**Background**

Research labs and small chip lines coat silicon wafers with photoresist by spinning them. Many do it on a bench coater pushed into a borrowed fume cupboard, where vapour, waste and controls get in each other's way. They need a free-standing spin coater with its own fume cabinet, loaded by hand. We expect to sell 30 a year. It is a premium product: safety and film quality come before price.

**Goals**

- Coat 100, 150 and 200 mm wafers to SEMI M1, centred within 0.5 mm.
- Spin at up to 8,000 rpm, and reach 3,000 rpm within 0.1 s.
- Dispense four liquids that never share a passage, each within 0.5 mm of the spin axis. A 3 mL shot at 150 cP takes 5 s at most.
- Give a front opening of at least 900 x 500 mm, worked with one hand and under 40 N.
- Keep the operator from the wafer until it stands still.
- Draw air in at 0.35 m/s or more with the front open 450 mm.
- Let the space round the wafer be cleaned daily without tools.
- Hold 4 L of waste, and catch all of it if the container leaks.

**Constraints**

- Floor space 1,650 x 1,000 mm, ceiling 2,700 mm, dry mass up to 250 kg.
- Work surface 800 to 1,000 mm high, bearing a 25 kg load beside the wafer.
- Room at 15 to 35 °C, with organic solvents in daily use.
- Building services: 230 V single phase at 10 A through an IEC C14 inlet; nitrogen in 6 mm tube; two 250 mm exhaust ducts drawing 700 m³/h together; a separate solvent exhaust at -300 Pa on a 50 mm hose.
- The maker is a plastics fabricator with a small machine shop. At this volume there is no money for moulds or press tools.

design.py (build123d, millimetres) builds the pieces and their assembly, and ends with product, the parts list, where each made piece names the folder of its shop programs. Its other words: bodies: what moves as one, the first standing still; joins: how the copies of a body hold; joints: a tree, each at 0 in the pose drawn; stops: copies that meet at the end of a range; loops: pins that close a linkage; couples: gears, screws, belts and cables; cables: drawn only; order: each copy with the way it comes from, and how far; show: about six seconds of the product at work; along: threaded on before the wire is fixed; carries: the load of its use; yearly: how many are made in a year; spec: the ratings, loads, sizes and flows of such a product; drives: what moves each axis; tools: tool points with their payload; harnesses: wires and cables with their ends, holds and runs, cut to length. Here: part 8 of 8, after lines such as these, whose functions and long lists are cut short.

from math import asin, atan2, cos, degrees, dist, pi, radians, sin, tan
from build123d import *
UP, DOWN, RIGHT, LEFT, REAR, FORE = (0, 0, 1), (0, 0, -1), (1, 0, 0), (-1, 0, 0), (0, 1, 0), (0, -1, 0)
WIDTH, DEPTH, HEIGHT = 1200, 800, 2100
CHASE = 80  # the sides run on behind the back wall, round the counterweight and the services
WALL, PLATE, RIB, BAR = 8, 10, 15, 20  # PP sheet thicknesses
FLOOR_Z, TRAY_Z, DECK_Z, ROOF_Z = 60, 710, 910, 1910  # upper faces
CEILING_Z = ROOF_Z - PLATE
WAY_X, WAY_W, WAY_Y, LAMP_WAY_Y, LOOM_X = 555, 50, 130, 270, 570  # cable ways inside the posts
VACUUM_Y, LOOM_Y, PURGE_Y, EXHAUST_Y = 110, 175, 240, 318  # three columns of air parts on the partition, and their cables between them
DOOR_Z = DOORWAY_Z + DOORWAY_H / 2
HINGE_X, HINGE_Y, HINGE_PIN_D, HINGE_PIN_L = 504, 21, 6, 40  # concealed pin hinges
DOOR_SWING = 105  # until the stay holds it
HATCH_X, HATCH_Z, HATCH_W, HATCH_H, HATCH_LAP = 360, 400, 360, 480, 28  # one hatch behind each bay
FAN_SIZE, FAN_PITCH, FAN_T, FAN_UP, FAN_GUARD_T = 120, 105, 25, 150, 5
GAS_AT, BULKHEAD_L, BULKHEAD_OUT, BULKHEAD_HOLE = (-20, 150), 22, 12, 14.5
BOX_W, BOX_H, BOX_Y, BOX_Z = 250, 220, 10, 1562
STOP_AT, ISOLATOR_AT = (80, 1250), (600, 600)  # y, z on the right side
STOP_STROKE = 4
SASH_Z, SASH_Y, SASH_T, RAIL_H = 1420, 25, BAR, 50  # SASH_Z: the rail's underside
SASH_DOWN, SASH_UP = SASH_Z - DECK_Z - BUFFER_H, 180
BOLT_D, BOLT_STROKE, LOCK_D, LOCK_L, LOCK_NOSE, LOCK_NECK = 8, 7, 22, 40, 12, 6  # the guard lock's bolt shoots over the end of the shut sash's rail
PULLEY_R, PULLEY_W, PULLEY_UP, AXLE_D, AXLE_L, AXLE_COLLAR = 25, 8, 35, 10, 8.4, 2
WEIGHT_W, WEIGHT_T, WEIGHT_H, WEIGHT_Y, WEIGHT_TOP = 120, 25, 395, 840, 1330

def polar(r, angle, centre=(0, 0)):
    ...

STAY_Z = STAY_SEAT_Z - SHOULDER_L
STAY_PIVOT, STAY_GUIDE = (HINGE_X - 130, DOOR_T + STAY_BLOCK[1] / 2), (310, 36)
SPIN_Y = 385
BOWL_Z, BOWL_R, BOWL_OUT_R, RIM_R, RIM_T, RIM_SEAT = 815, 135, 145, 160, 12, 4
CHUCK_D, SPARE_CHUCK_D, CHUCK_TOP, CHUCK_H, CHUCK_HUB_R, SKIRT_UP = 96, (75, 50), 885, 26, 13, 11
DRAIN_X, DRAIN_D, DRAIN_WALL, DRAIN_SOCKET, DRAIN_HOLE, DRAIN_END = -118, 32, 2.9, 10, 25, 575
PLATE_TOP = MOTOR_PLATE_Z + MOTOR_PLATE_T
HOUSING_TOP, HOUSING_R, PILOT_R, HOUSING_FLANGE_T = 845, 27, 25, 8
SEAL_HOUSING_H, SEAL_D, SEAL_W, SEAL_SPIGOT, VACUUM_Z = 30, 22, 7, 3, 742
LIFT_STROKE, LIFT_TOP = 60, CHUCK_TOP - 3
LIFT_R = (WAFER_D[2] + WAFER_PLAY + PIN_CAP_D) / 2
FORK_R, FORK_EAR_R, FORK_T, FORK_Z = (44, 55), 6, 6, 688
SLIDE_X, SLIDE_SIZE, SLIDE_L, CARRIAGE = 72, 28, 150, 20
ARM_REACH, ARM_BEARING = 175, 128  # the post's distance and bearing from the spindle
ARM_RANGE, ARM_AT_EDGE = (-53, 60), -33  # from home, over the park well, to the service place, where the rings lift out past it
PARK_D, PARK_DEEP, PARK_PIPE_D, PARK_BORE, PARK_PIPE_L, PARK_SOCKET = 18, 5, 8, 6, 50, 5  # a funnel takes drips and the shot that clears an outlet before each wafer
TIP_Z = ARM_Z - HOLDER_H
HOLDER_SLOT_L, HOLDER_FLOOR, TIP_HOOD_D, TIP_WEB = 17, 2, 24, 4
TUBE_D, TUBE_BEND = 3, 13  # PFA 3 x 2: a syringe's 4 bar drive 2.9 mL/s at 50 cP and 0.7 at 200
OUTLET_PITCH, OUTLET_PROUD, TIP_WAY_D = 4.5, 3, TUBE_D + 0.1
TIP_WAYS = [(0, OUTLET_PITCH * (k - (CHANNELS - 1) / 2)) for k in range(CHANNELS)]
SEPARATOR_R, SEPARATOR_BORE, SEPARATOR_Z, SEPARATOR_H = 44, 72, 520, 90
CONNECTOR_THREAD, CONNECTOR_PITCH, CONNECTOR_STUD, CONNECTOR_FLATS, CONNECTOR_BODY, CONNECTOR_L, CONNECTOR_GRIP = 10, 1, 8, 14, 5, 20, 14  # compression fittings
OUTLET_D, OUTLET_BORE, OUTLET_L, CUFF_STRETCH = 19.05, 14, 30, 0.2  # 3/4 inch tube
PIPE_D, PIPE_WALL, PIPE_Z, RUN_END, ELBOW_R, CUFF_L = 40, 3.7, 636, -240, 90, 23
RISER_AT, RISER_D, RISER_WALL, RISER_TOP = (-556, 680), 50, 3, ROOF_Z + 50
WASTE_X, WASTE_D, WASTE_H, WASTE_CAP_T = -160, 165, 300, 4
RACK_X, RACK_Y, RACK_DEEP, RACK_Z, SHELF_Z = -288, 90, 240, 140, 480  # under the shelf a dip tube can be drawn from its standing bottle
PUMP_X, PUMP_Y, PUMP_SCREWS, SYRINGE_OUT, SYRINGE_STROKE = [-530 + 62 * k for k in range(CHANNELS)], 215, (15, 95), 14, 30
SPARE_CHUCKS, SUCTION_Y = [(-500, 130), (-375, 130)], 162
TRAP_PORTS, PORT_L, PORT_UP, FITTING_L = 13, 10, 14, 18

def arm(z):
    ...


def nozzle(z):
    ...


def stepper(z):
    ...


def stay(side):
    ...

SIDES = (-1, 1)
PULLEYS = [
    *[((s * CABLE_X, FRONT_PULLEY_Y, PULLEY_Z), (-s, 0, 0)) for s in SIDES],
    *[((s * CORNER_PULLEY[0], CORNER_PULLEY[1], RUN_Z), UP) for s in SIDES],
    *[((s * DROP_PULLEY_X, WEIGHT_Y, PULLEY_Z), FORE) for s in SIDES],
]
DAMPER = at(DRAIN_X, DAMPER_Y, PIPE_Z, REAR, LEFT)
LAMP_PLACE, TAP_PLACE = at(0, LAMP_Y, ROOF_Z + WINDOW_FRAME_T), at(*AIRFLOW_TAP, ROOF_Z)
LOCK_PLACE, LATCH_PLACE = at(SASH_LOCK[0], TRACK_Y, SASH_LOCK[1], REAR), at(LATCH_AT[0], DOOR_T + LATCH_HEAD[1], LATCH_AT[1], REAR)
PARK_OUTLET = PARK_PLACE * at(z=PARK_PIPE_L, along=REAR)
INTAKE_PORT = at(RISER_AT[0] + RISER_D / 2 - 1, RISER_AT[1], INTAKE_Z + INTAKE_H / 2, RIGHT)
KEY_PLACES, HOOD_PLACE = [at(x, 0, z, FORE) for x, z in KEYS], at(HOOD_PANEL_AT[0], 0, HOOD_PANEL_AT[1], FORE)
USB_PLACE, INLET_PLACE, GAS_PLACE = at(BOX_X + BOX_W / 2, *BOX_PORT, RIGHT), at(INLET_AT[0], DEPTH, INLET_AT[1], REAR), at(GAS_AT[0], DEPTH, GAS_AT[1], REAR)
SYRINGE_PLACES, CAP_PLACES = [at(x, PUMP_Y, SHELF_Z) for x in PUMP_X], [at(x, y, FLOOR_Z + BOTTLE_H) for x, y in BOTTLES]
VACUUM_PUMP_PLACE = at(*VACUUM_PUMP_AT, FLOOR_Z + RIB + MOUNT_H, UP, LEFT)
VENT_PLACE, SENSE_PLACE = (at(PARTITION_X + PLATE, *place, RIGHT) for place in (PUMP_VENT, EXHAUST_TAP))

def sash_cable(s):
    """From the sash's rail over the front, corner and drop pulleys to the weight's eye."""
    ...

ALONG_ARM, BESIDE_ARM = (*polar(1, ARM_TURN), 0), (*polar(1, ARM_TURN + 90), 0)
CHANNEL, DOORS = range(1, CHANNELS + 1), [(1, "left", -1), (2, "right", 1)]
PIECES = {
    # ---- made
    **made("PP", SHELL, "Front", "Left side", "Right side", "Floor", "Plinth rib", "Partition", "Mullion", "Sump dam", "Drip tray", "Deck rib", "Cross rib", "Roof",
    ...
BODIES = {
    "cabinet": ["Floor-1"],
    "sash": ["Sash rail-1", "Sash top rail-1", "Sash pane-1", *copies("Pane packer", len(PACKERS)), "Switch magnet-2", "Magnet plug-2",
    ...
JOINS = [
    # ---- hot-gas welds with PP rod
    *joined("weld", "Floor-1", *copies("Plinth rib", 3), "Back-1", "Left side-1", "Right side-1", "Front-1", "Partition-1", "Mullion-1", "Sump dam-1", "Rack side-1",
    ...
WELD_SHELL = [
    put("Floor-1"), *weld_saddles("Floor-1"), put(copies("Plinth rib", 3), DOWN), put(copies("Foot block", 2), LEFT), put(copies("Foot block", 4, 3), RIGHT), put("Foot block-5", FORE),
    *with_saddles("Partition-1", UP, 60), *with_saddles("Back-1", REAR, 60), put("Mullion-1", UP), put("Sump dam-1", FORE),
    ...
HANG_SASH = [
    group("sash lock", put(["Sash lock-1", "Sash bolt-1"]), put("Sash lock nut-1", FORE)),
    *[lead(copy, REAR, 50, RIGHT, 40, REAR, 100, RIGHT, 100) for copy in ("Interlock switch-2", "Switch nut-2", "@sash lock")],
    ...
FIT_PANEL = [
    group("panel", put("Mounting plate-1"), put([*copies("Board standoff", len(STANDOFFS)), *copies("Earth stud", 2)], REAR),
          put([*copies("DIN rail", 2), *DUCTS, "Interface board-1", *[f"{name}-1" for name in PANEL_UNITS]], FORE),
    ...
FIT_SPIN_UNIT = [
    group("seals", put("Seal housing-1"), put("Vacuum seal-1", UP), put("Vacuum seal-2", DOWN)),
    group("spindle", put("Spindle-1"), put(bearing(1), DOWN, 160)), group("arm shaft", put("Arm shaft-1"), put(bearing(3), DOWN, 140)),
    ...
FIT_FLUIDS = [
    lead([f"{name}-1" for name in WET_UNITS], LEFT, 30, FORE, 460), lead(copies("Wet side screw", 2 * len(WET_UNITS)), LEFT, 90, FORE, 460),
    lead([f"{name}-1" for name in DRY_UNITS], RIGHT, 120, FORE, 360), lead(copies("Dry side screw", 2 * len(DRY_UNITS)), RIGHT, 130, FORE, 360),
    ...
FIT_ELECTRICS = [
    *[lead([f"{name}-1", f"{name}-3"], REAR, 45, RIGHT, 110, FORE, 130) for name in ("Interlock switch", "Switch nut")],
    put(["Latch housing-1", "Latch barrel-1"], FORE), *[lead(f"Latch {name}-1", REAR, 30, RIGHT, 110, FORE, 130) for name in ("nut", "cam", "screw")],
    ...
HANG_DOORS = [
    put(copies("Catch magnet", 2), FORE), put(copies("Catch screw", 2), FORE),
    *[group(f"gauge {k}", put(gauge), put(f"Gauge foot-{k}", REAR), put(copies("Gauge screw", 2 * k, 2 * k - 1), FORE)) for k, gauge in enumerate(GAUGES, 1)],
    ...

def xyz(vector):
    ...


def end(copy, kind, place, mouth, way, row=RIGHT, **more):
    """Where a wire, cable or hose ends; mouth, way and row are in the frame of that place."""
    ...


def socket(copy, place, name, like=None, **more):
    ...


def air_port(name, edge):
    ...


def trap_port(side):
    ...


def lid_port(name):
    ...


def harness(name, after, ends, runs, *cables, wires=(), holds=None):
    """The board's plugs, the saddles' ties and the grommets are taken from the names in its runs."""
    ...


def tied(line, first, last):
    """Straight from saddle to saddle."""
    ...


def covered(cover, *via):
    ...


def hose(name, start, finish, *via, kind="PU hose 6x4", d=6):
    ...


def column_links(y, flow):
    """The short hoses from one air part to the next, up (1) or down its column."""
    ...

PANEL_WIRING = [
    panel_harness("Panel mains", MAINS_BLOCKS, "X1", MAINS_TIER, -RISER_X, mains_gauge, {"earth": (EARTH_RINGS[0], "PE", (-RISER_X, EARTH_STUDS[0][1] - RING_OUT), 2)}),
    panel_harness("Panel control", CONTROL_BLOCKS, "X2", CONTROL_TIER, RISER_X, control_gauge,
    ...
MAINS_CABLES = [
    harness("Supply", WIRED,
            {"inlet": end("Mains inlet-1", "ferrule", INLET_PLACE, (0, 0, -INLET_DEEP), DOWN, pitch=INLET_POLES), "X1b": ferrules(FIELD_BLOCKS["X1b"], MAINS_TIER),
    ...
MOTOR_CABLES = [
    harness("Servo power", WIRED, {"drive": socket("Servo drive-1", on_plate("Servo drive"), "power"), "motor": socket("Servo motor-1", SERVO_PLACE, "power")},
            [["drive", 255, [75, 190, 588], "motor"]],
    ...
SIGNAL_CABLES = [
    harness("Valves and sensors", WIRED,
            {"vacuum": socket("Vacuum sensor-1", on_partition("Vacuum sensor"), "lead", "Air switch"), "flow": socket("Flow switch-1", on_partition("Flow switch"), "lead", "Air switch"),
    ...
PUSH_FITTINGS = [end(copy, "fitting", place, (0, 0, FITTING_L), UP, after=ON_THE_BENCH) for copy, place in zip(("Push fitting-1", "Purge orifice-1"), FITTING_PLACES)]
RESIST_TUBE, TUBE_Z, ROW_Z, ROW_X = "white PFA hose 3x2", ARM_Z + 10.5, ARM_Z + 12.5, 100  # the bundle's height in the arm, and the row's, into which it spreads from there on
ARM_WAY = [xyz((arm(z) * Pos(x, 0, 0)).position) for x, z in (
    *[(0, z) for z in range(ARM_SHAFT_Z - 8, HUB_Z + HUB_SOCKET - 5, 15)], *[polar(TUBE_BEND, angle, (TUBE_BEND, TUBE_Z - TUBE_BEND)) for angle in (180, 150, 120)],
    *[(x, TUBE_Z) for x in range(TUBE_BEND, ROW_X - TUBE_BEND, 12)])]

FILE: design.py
def row_way(k):
    """A tube's way from its place in the row down to the holder."""
    side = TIP_WAYS[k - 1][1] * TUBE_D / OUTLET_PITCH
    return [xyz((nozzle(z) * Pos(x, side)).position) for x, z in ((-3 * TUBE_BEND, ROW_Z), *[polar(TUBE_BEND, angle, (-TUBE_BEND, ROW_Z - TUBE_BEND)) for angle in (90, 60, 30)])]


HOSES = [
    hose("Chuck to trap", PUSH_FITTINGS[0], trap_port(1), 155, [0, 310, 705], "chuck entry", 120, "chuck 1", 160, [-88, 115, 690], kind="white PFA hose 6x4"),
    hose("Trap to sensor", trap_port(-1), air_port("Vacuum sensor", 1), 53, "vacuum entry", 95),
    *column_links(VACUUM_Y, -1),
    hose("Regulator to pump", air_port("Vacuum regulator", -1), socket("Vacuum pump-1", VACUUM_PUMP_PLACE, "suction"), 135, *tied("vacuum", 1, 3), 125, *tied("vacuum", 4, 5), 215),
    hose("Pump exhaust", socket("Vacuum pump-1", VACUUM_PUMP_PLACE, "outlet"), end("Gas bulkhead-3", "fitting", VENT_PLACE, (0, 0, BULKHEAD_OUT), UP), 150, *tied("vent", 1, 2), 110),
    hose("Pump exhaust to riser", end("Gas bulkhead-3", "fitting", VENT_PLACE, (0, 0, -BULKHEAD_L), DOWN), end("Push fitting-2", "fitting", INTAKE_PORT, (0, 0, FITTING_L), UP),
         175, *tied("wet vent", 1, 2), 220, kind="white PFA hose 6x4"),

    hose("Park well to separator", end("Park connector-2", "fitting", PARK_OUTLET, (0, 0, CONNECTOR_L), UP, after="Park connector-2"), lid_port("Park connector"),
         350, [-150, 290, 750], [-125, 190, 695], "trap 1", 85, "trap 2", 152, kind="white PFA hose 8x6", d=PARK_PIPE_D),
    hose("Exhaust tap", lid_port("Tap connector"), end("Gas bulkhead-4", "fitting", SENSE_PLACE, (0, 0, -BULKHEAD_L), DOWN), 225, [-218, 350, 654], kind="white PFA hose 6x4"),
    hose("Exhaust tap to switch", end("Gas bulkhead-4", "fitting", SENSE_PLACE, (0, 0, BULKHEAD_OUT), UP), air_port("Exhaust switch", 1), 240),
    hose("Gas supply", end("Gas bulkhead-1", "fitting", GAS_PLACE, (0, 0, -BULKHEAD_L), DOWN), air_port("Purge regulator", -1), 144, *tied("gas", 1, 3), 148),
    *column_links(PURGE_Y, 1),
    hose("Purge to spindle", air_port("Flow switch", 1), PUSH_FITTINGS[1], 146, "gas 4", 120, "purge entry", 160),
    hose("Airflow tap", end("Gas bulkhead-2", "fitting", TAP_PLACE, (0, 0, BULKHEAD_OUT), UP), socket("Hood controller-1", HOOD_PLACE, "suction"),
         130, "airflow 1", 370, [LOOM_X, 300, ROOF_Z + 20], [LOOM_X, 230, CEILING_Z], "airflow 2", 245),
    *[hose(f"Suction tube {k}", end(f"Resist cap-{k}", "fitting", cap, (0, 0, WASTE_CAP_T + PORT_L), UP), socket(f"Syringe pump-{k}", pump, "suction"),
           length, [pump.position.X, SUCTION_Y, SHELF_Z - RIB / 2], kind=RESIST_TUBE, d=TUBE_D)
      for k, cap, pump, length in zip(CHANNEL, CAP_PLACES, SYRINGE_PLACES, (365, 415, 378, 402))],
    # The tubes are taped into the arm before its cover goes on. Holder, gland and tip are their fitting: they pass right through it, and are cut square
    # below the tip's web once its screws are tight. Their runs end at the fitting's mouth
    harness("Resist tubes", "Waste hose-1",
            {**{f"syringe {k}": socket(f"Syringe pump-{k}", place, "delivery", fitted_in_place=True) for k, place in zip(CHANNEL, SYRINGE_PLACES)},
             **{f"outlet {k}": end("Nozzle holder-1", "fitting", nozzle(TIP_Z), (*way, HOLDER_FLOOR), UP, after="Nozzle tip-1", fitted_in_place=True) for k, way in zip(CHANNEL, TIP_WAYS)}},
            [*[[f"syringe {k}", length, "gather"] for k, length in zip(CHANNEL, (272, 212, 152, 100))], covered("white spiral", "gather", 255, "resist 1"), ["resist 1", 480, *ARM_WAY, "row"],
             *[["row", 91, *row_way(k), f"outlet {k}"] for k in CHANNEL]],
            *[{"kind": RESIST_TUBE, "d": TUBE_D, "from": f"syringe {k}", "to": f"outlet {k}"} for k in CHANNEL],
            holds={"gather": {"at": [-300, 225, 680], "along": RIGHT},
                   "row": {"by": "tape", "on": "Arm-1", "at": xyz((arm(TUBE_Z) * Pos(ROW_X, 0)).position), "along": xyz(ALONG_ARM), "after": "Nozzle tip-1"}}),
]


def sash_at(height):
    """The sash, with the six idle pulleys as its cables turn them."""
    return {"sash": height, **{f"pulley {k}": (-1) ** k * degrees(height / PULLEY_R) for k in range(1, len(PULLEYS) + 1)}}


def joint(name, kind, moves, place, axis, limits=None, **more):
    return {"name": name, "type": kind, "on": "cabinet", "moves": moves, "at": list(place), "axis": list(axis), **({"range": list(limits)} if limits else {}), **more}


product = {
    "name": "Cabinet spin coater for 200 mm wafers",
    "yearly": 30,
    "pieces": PIECES,
    "bodies": BODIES,
    "joins": JOINS,
    "joints": [
        joint("spindle", "hinge", "spindle", (0, SPIN_Y, HOUSING_TOP), UP),
        joint("arm", "hinge", "arm", arm(PLATE_TOP).position, UP, ARM_RANGE),  # the controller's range; the flag meets its stop pin just beyond
        joint("arm motor", "hinge", "stepper rotor", stepper(PLATE_TOP).position, UP),
        joint("lift", "slide", "lift", (SLIDE_X - SLIDE_SIZE / 4, SPIN_Y, FORK_Z - CARRIAGE / 2), UP, (0, LIFT_STROKE)),  # rises only with the spindle at rest and the arm's flag under the home sensor
        joint("sash", "slide", "sash", (0, SASH_Y, SASH_Z), UP, (-SASH_DOWN, SASH_UP)),
        joint("sash lock", "slide", "sash bolt", LOCK_PLACE.position, FORE, (0, BOLT_STROKE), after={"sash": -SASH_DOWN}),
        joint("counterweight", "slide", "counterweight", (0, WEIGHT_Y, WEIGHT_TOP), UP, (-SASH_UP, SASH_DOWN)),
        *[joint(f"pulley {k}", "hinge", f"pulley {k}", centre, way) for k, (centre, way) in enumerate(PULLEYS, 1)],  # idlers that the sash's cables turn
        joint("left door", "hinge", "left door", (-HINGE_X, HINGE_Y, DOOR_Z), DOWN, (0, DOOR_SWING)),
        joint("door latch", "hinge", "door latch", LATCH_PLACE.position, REAR, (0, 90), holds_by=["Latch barrel-1", "Latch housing-1"]),
        joint("right door", "hinge", "right door", (HINGE_X, HINGE_Y, DOOR_Z), UP, (0, DOOR_SWING), after={"door latch": 90}),
        *[joint(f"{side} stay", "hinge", f"{side} stay", stay(s).position, UP, on=f"{side} door") for _, side, s in DOORS],
        *[joint(f"syringe {k}", "slide", f"plunger {k}", (x, PUMP_Y - SYRINGE_OUT, SHELF_Z + 60), UP, (0, SYRINGE_STROKE)) for k, x in zip(CHANNEL, PUMP_X)],
        joint("damper", "hinge", "damper ball", DAMPER.position, LEFT, (0, 90), holds_by=["Damper ball-1", "Damper valve-1"]),
        joint("fan", "hinge", "fan rotor", (HATCH_X, DEPTH - FAN_T / 2, HATCH_Z + FAN_UP), FORE),
        joint("stop button", "slide", "stop button", (WIDTH / 2, *STOP_AT), LEFT, (0, STOP_STROKE), holds_by=["Stop button-1", "Stop button collar-1"]),
        joint("isolator", "hinge", "isolator knob", (WIDTH / 2, *ISOLATOR_AT), RIGHT, (0, 90), holds_by=["Isolator knob-1", "Isolator plate-1"]),
    ],
    "stops": [
        {"joint": "sash", "at": -SASH_DOWN, "between": ["Sash buffer-1", "Deck-1"]},
        {"joint": "sash", "at": SASH_UP, "between": ["Sash rail-1", "Sash stop screw-1"]},
        *[{"joint": f"{side} door", "at": 0, "between": [f"{side.title()} door-1", "Mullion-1"]} for _, side, _ in DOORS],
        *[{"joint": f"{side} door", "at": DOOR_SWING, "between": [f"Door stay-{k}", f"Stay screw-{k + 2}"]} for k, side, _ in DOORS],
    ],
    "loops": [{"type": "slot", "between": [f"{side} stay", "cabinet"], "at": [s * STAY_GUIDE[0], STAY_GUIDE[1], STAY_Z], "axis": UP, "along": list(stay(s).x_axis.direction)}
              for _, side, s in DOORS],
    "couples": [
        {"follows": "arm motor", "drive": "arm", "between": ["Stepper pulley-1", "Arm pulley-1"], "belt": "Arm belt-1"},
        {"follows": "counterweight", "drive": "sash", "ratio": -1, "cable": True},
    ],
    "drives": [
        {"joint": "spindle", "by": ["Servo motor-1", "Servo shaft-1"], "rated": 1.2, "peak": 3.6, "speed": 60000, "brake": False},  # rated torque to 6000 rpm, 750 W above
        {"joint": "arm", "by": ["Stepper motor-1", "Stepper shaft-1"], "rated": 0.9, "peak": 1.2, "speed": 90, "brake": False},
        {"joint": "lift", "by": ["Lift slide-1", "Lift carriage-1"], "rated": 30, "peak": 40, "speed": 30, "brake": False},  # its lead screw locks itself
        {"joint": "sash lock", "by": ["Sash lock-1", "Sash bolt-1"], "rated": 3, "peak": 5, "speed": 100, "brake": False},
        *[{"joint": f"syringe {k}", "by": [f"Syringe pump-{k}", f"Syringe plunger-{k}"], "rated": 68, "peak": 90, "speed": 25, "brake": False} for k in CHANNEL],
        {"joint": "fan", "by": ["Fan frame-1", "Fan rotor-1"], "rated": 0.006, "peak": 0.012, "speed": 13200, "brake": False},
    ],
    "tools": [
        {"on": "Chuck 200-1", "at": [0, SPIN_Y, CHUCK_TOP], "payload_kg": 0.1},  # a 200 mm wafer of 53 g, or a glass one, with its resist
        {"on": "Pin cap-1", "at": [0, SPIN_Y + LIFT_R, LIFT_TOP], "payload_kg": 0.1},
        {"on": "Nozzle tip-1", "at": [0, SPIN_Y, TIP_Z - TIP_WEB - OUTLET_PROUD], "payload_kg": 0.02},
    ],
    "carries": [{"on": ["Deck-1"], "newtons": 300}],
    # Supplies: 230 V 10 A from the C14 inlet through isolator, terminals X1, main breaker Q1 and filter Z1, 1.5 mm2; 24 V 5.4 A from the rail supply G1, behind breaker Q2,
    # shared out on terminals X2 and, through four resettable fuses, on the interface board. Earth: from the inlet to X1, and on to plate, filter, drive, motors, pump and lamp.
    # Servo motor: drive T1 behind contactors K1 and K2, 4 x 0.75 screened and an encoder cable; braking resistor on the drive, 2 x 1.5; EtherCAT from the controller A1.
    # Stepper: driver T2, 4 x 0.34 screened. Syringe pumps: 24 V and RS-485 from the board, 4 x 0.25 screened, from one pump to the next; the lift's slide likewise.
    # Vacuum pump and lamp: relays K3 and K4 behind breaker Q3, 3 x 0.75. Fan, vacuum valve and purge valve: from the board, 2 x 0.25.
    # Vacuum, flow, exhaust, level and home sensors and the touch keys, 3 x 0.14, and the hood controller, 4 x 0.25: through the board to the controller's inputs.
    # Safety relay A2: stop button, 4 x 0.25, and the switches of sash and both doors, 4 x 0.14, each on two channels; the start key resets it.
    # The sash only takes the spindle's torque off (STO), so drives keep their bus and their places. Its lock, 4 x 0.14, latches by its spring, with or without power.
    # A2 opens it only while the controller asks (RELEASE) and both channels of the drive's safe standstill monitor agree; LOCKED goes to A2, which needs it to lift STO, and to the controller.
    # The exhaust switch drops out if the solvent duct fails or the damper is shut. A2 then cuts the 24 V of stepper driver, lift and syringe pumps at once, and the spindle's torque
    # and the vacuum pump (PUMP_RUN) once the spindle has braked; the screen warns, and the start key resets it only with the draught back.
    # Stop button and doors also drop both contactors and the 24 V of stepper driver, lift and syringe pumps. The braking resistor's cut-out lies in K1's coil circuit.
    # Touch screen: 24 V and RS-485 from the board, 4 x 0.25 screened, up the right post. All these are under "harnesses"; "cables" are the sash's ropes.
    "cables": [sash_cable(s) for s in SIDES],
    "harnesses": [*PANEL_WIRING, *MAINS_CABLES, *MOTOR_CABLES, *SIGNAL_CABLES, *HOSES],
    "order": [*WELD_SHELL, *FIT_PANEL, *FIT_SPIN_UNIT, *HANG_SASH, *FIT_FLUIDS, *FIT_ELECTRICS, *HANG_DOORS],
    "show": [
        {"move": {"arm": ARM_RANGE[0]}, "seconds": 0.6},
        {"move": {"lift": LIFT_STROKE}, "seconds": 0.6},  # takes the wafer
        {"move": {**sash_at(-SASH_DOWN), "lift": 0}, "seconds": 0.9},
        {"move": {"sash lock": BOLT_STROKE, "arm": ARM_AT_EDGE}, "seconds": 0.3},
        {"move": {"syringe 1": SYRINGE_STROKE / 2, "arm": -degrees(TIP_WAYS[0][1] / ARM_REACH), "spindle": 720, "fan": 720}, "seconds": 1, "steady": True},  # dispenses from the edge to the centre
        {"move": {"spindle": 3240, "arm": ARM_RANGE[0], "fan": 1800}, "seconds": 1.3},
        {"move": {"sash lock": 0}, "seconds": 0.2},
        {"move": {**sash_at(0), "lift": LIFT_STROKE, "syringe 1": 0}, "seconds": 0.9},  # hands it back
        {"move": {"left door": DOOR_SWING, "door latch": 90}, "seconds": 0.7},
        {"move": {"right door": DOOR_SWING}, "seconds": 0.7},
    ],
    "spec": {
        "size": [WIDTH + BOX_W, DEPTH + CHASE, HEIGHT],
        "grams": 165000,
        "volts": 230, "watts": 1700, "rpm": 10000, "wafer": 200, "range_c": [15, 35],
        "wetted": ["Bowl-1", "Splash ring-1", "Air ring-1", "Drain baffle-1", "Nozzle tip-1", "Drain pipe-1", "Separator-1", "Waste hose-1", "Waste bottle-1",
                   "Separator lid-1", "Spin flange-1", "Park drain-1", "Park connector-1", "Park connector-2", "Bowl O-ring-1", "Drain O-ring-1", "Pot O-ring-1", "Chuck O-ring-1"],
        "loads": [{"joint": "spindle", "newton_metres": 3.6}, {"joint": "arm", "newton_metres": 1.2}],  # the motors' peaks
        "flows": [
            {"of": "resist", "bar": 0, "in": [DRAIN_X, SPIN_Y, BOWL_Z + 14], "out": [DRAIN_X, SPIN_Y, SEPARATOR_Z - OUTLET_L + 3], "bore": 12},
            {"of": "air", "bar": 0, "in": [DRAIN_X, SPIN_Y + SEPARATOR_R, PIPE_Z], "out": [*RISER_AT, RISER_TOP - 3], "open": {"damper": 0}, "shut": {"damper": 90}, "bore": 25},
            {"of": "air", "bar": -0.9, "in": [0, SPIN_Y, CHUCK_TOP - 3], "out": [0, SPIN_Y - PILOT_R - 10, VACUUM_Z], "bore": 2.5},
        ],
        "mates": [  # A spin chuck is half as wide as its wafer, so that resist never reaches it.
            ["Chuck 200-1", "wafer chuck 200", [0, SPIN_Y, CHUCK_TOP], UP],
            ["Separator-1", "tube 19.05", [DRAIN_X, SPIN_Y, SEPARATOR_Z - OUTLET_L], DOWN],
        ],
    },
}
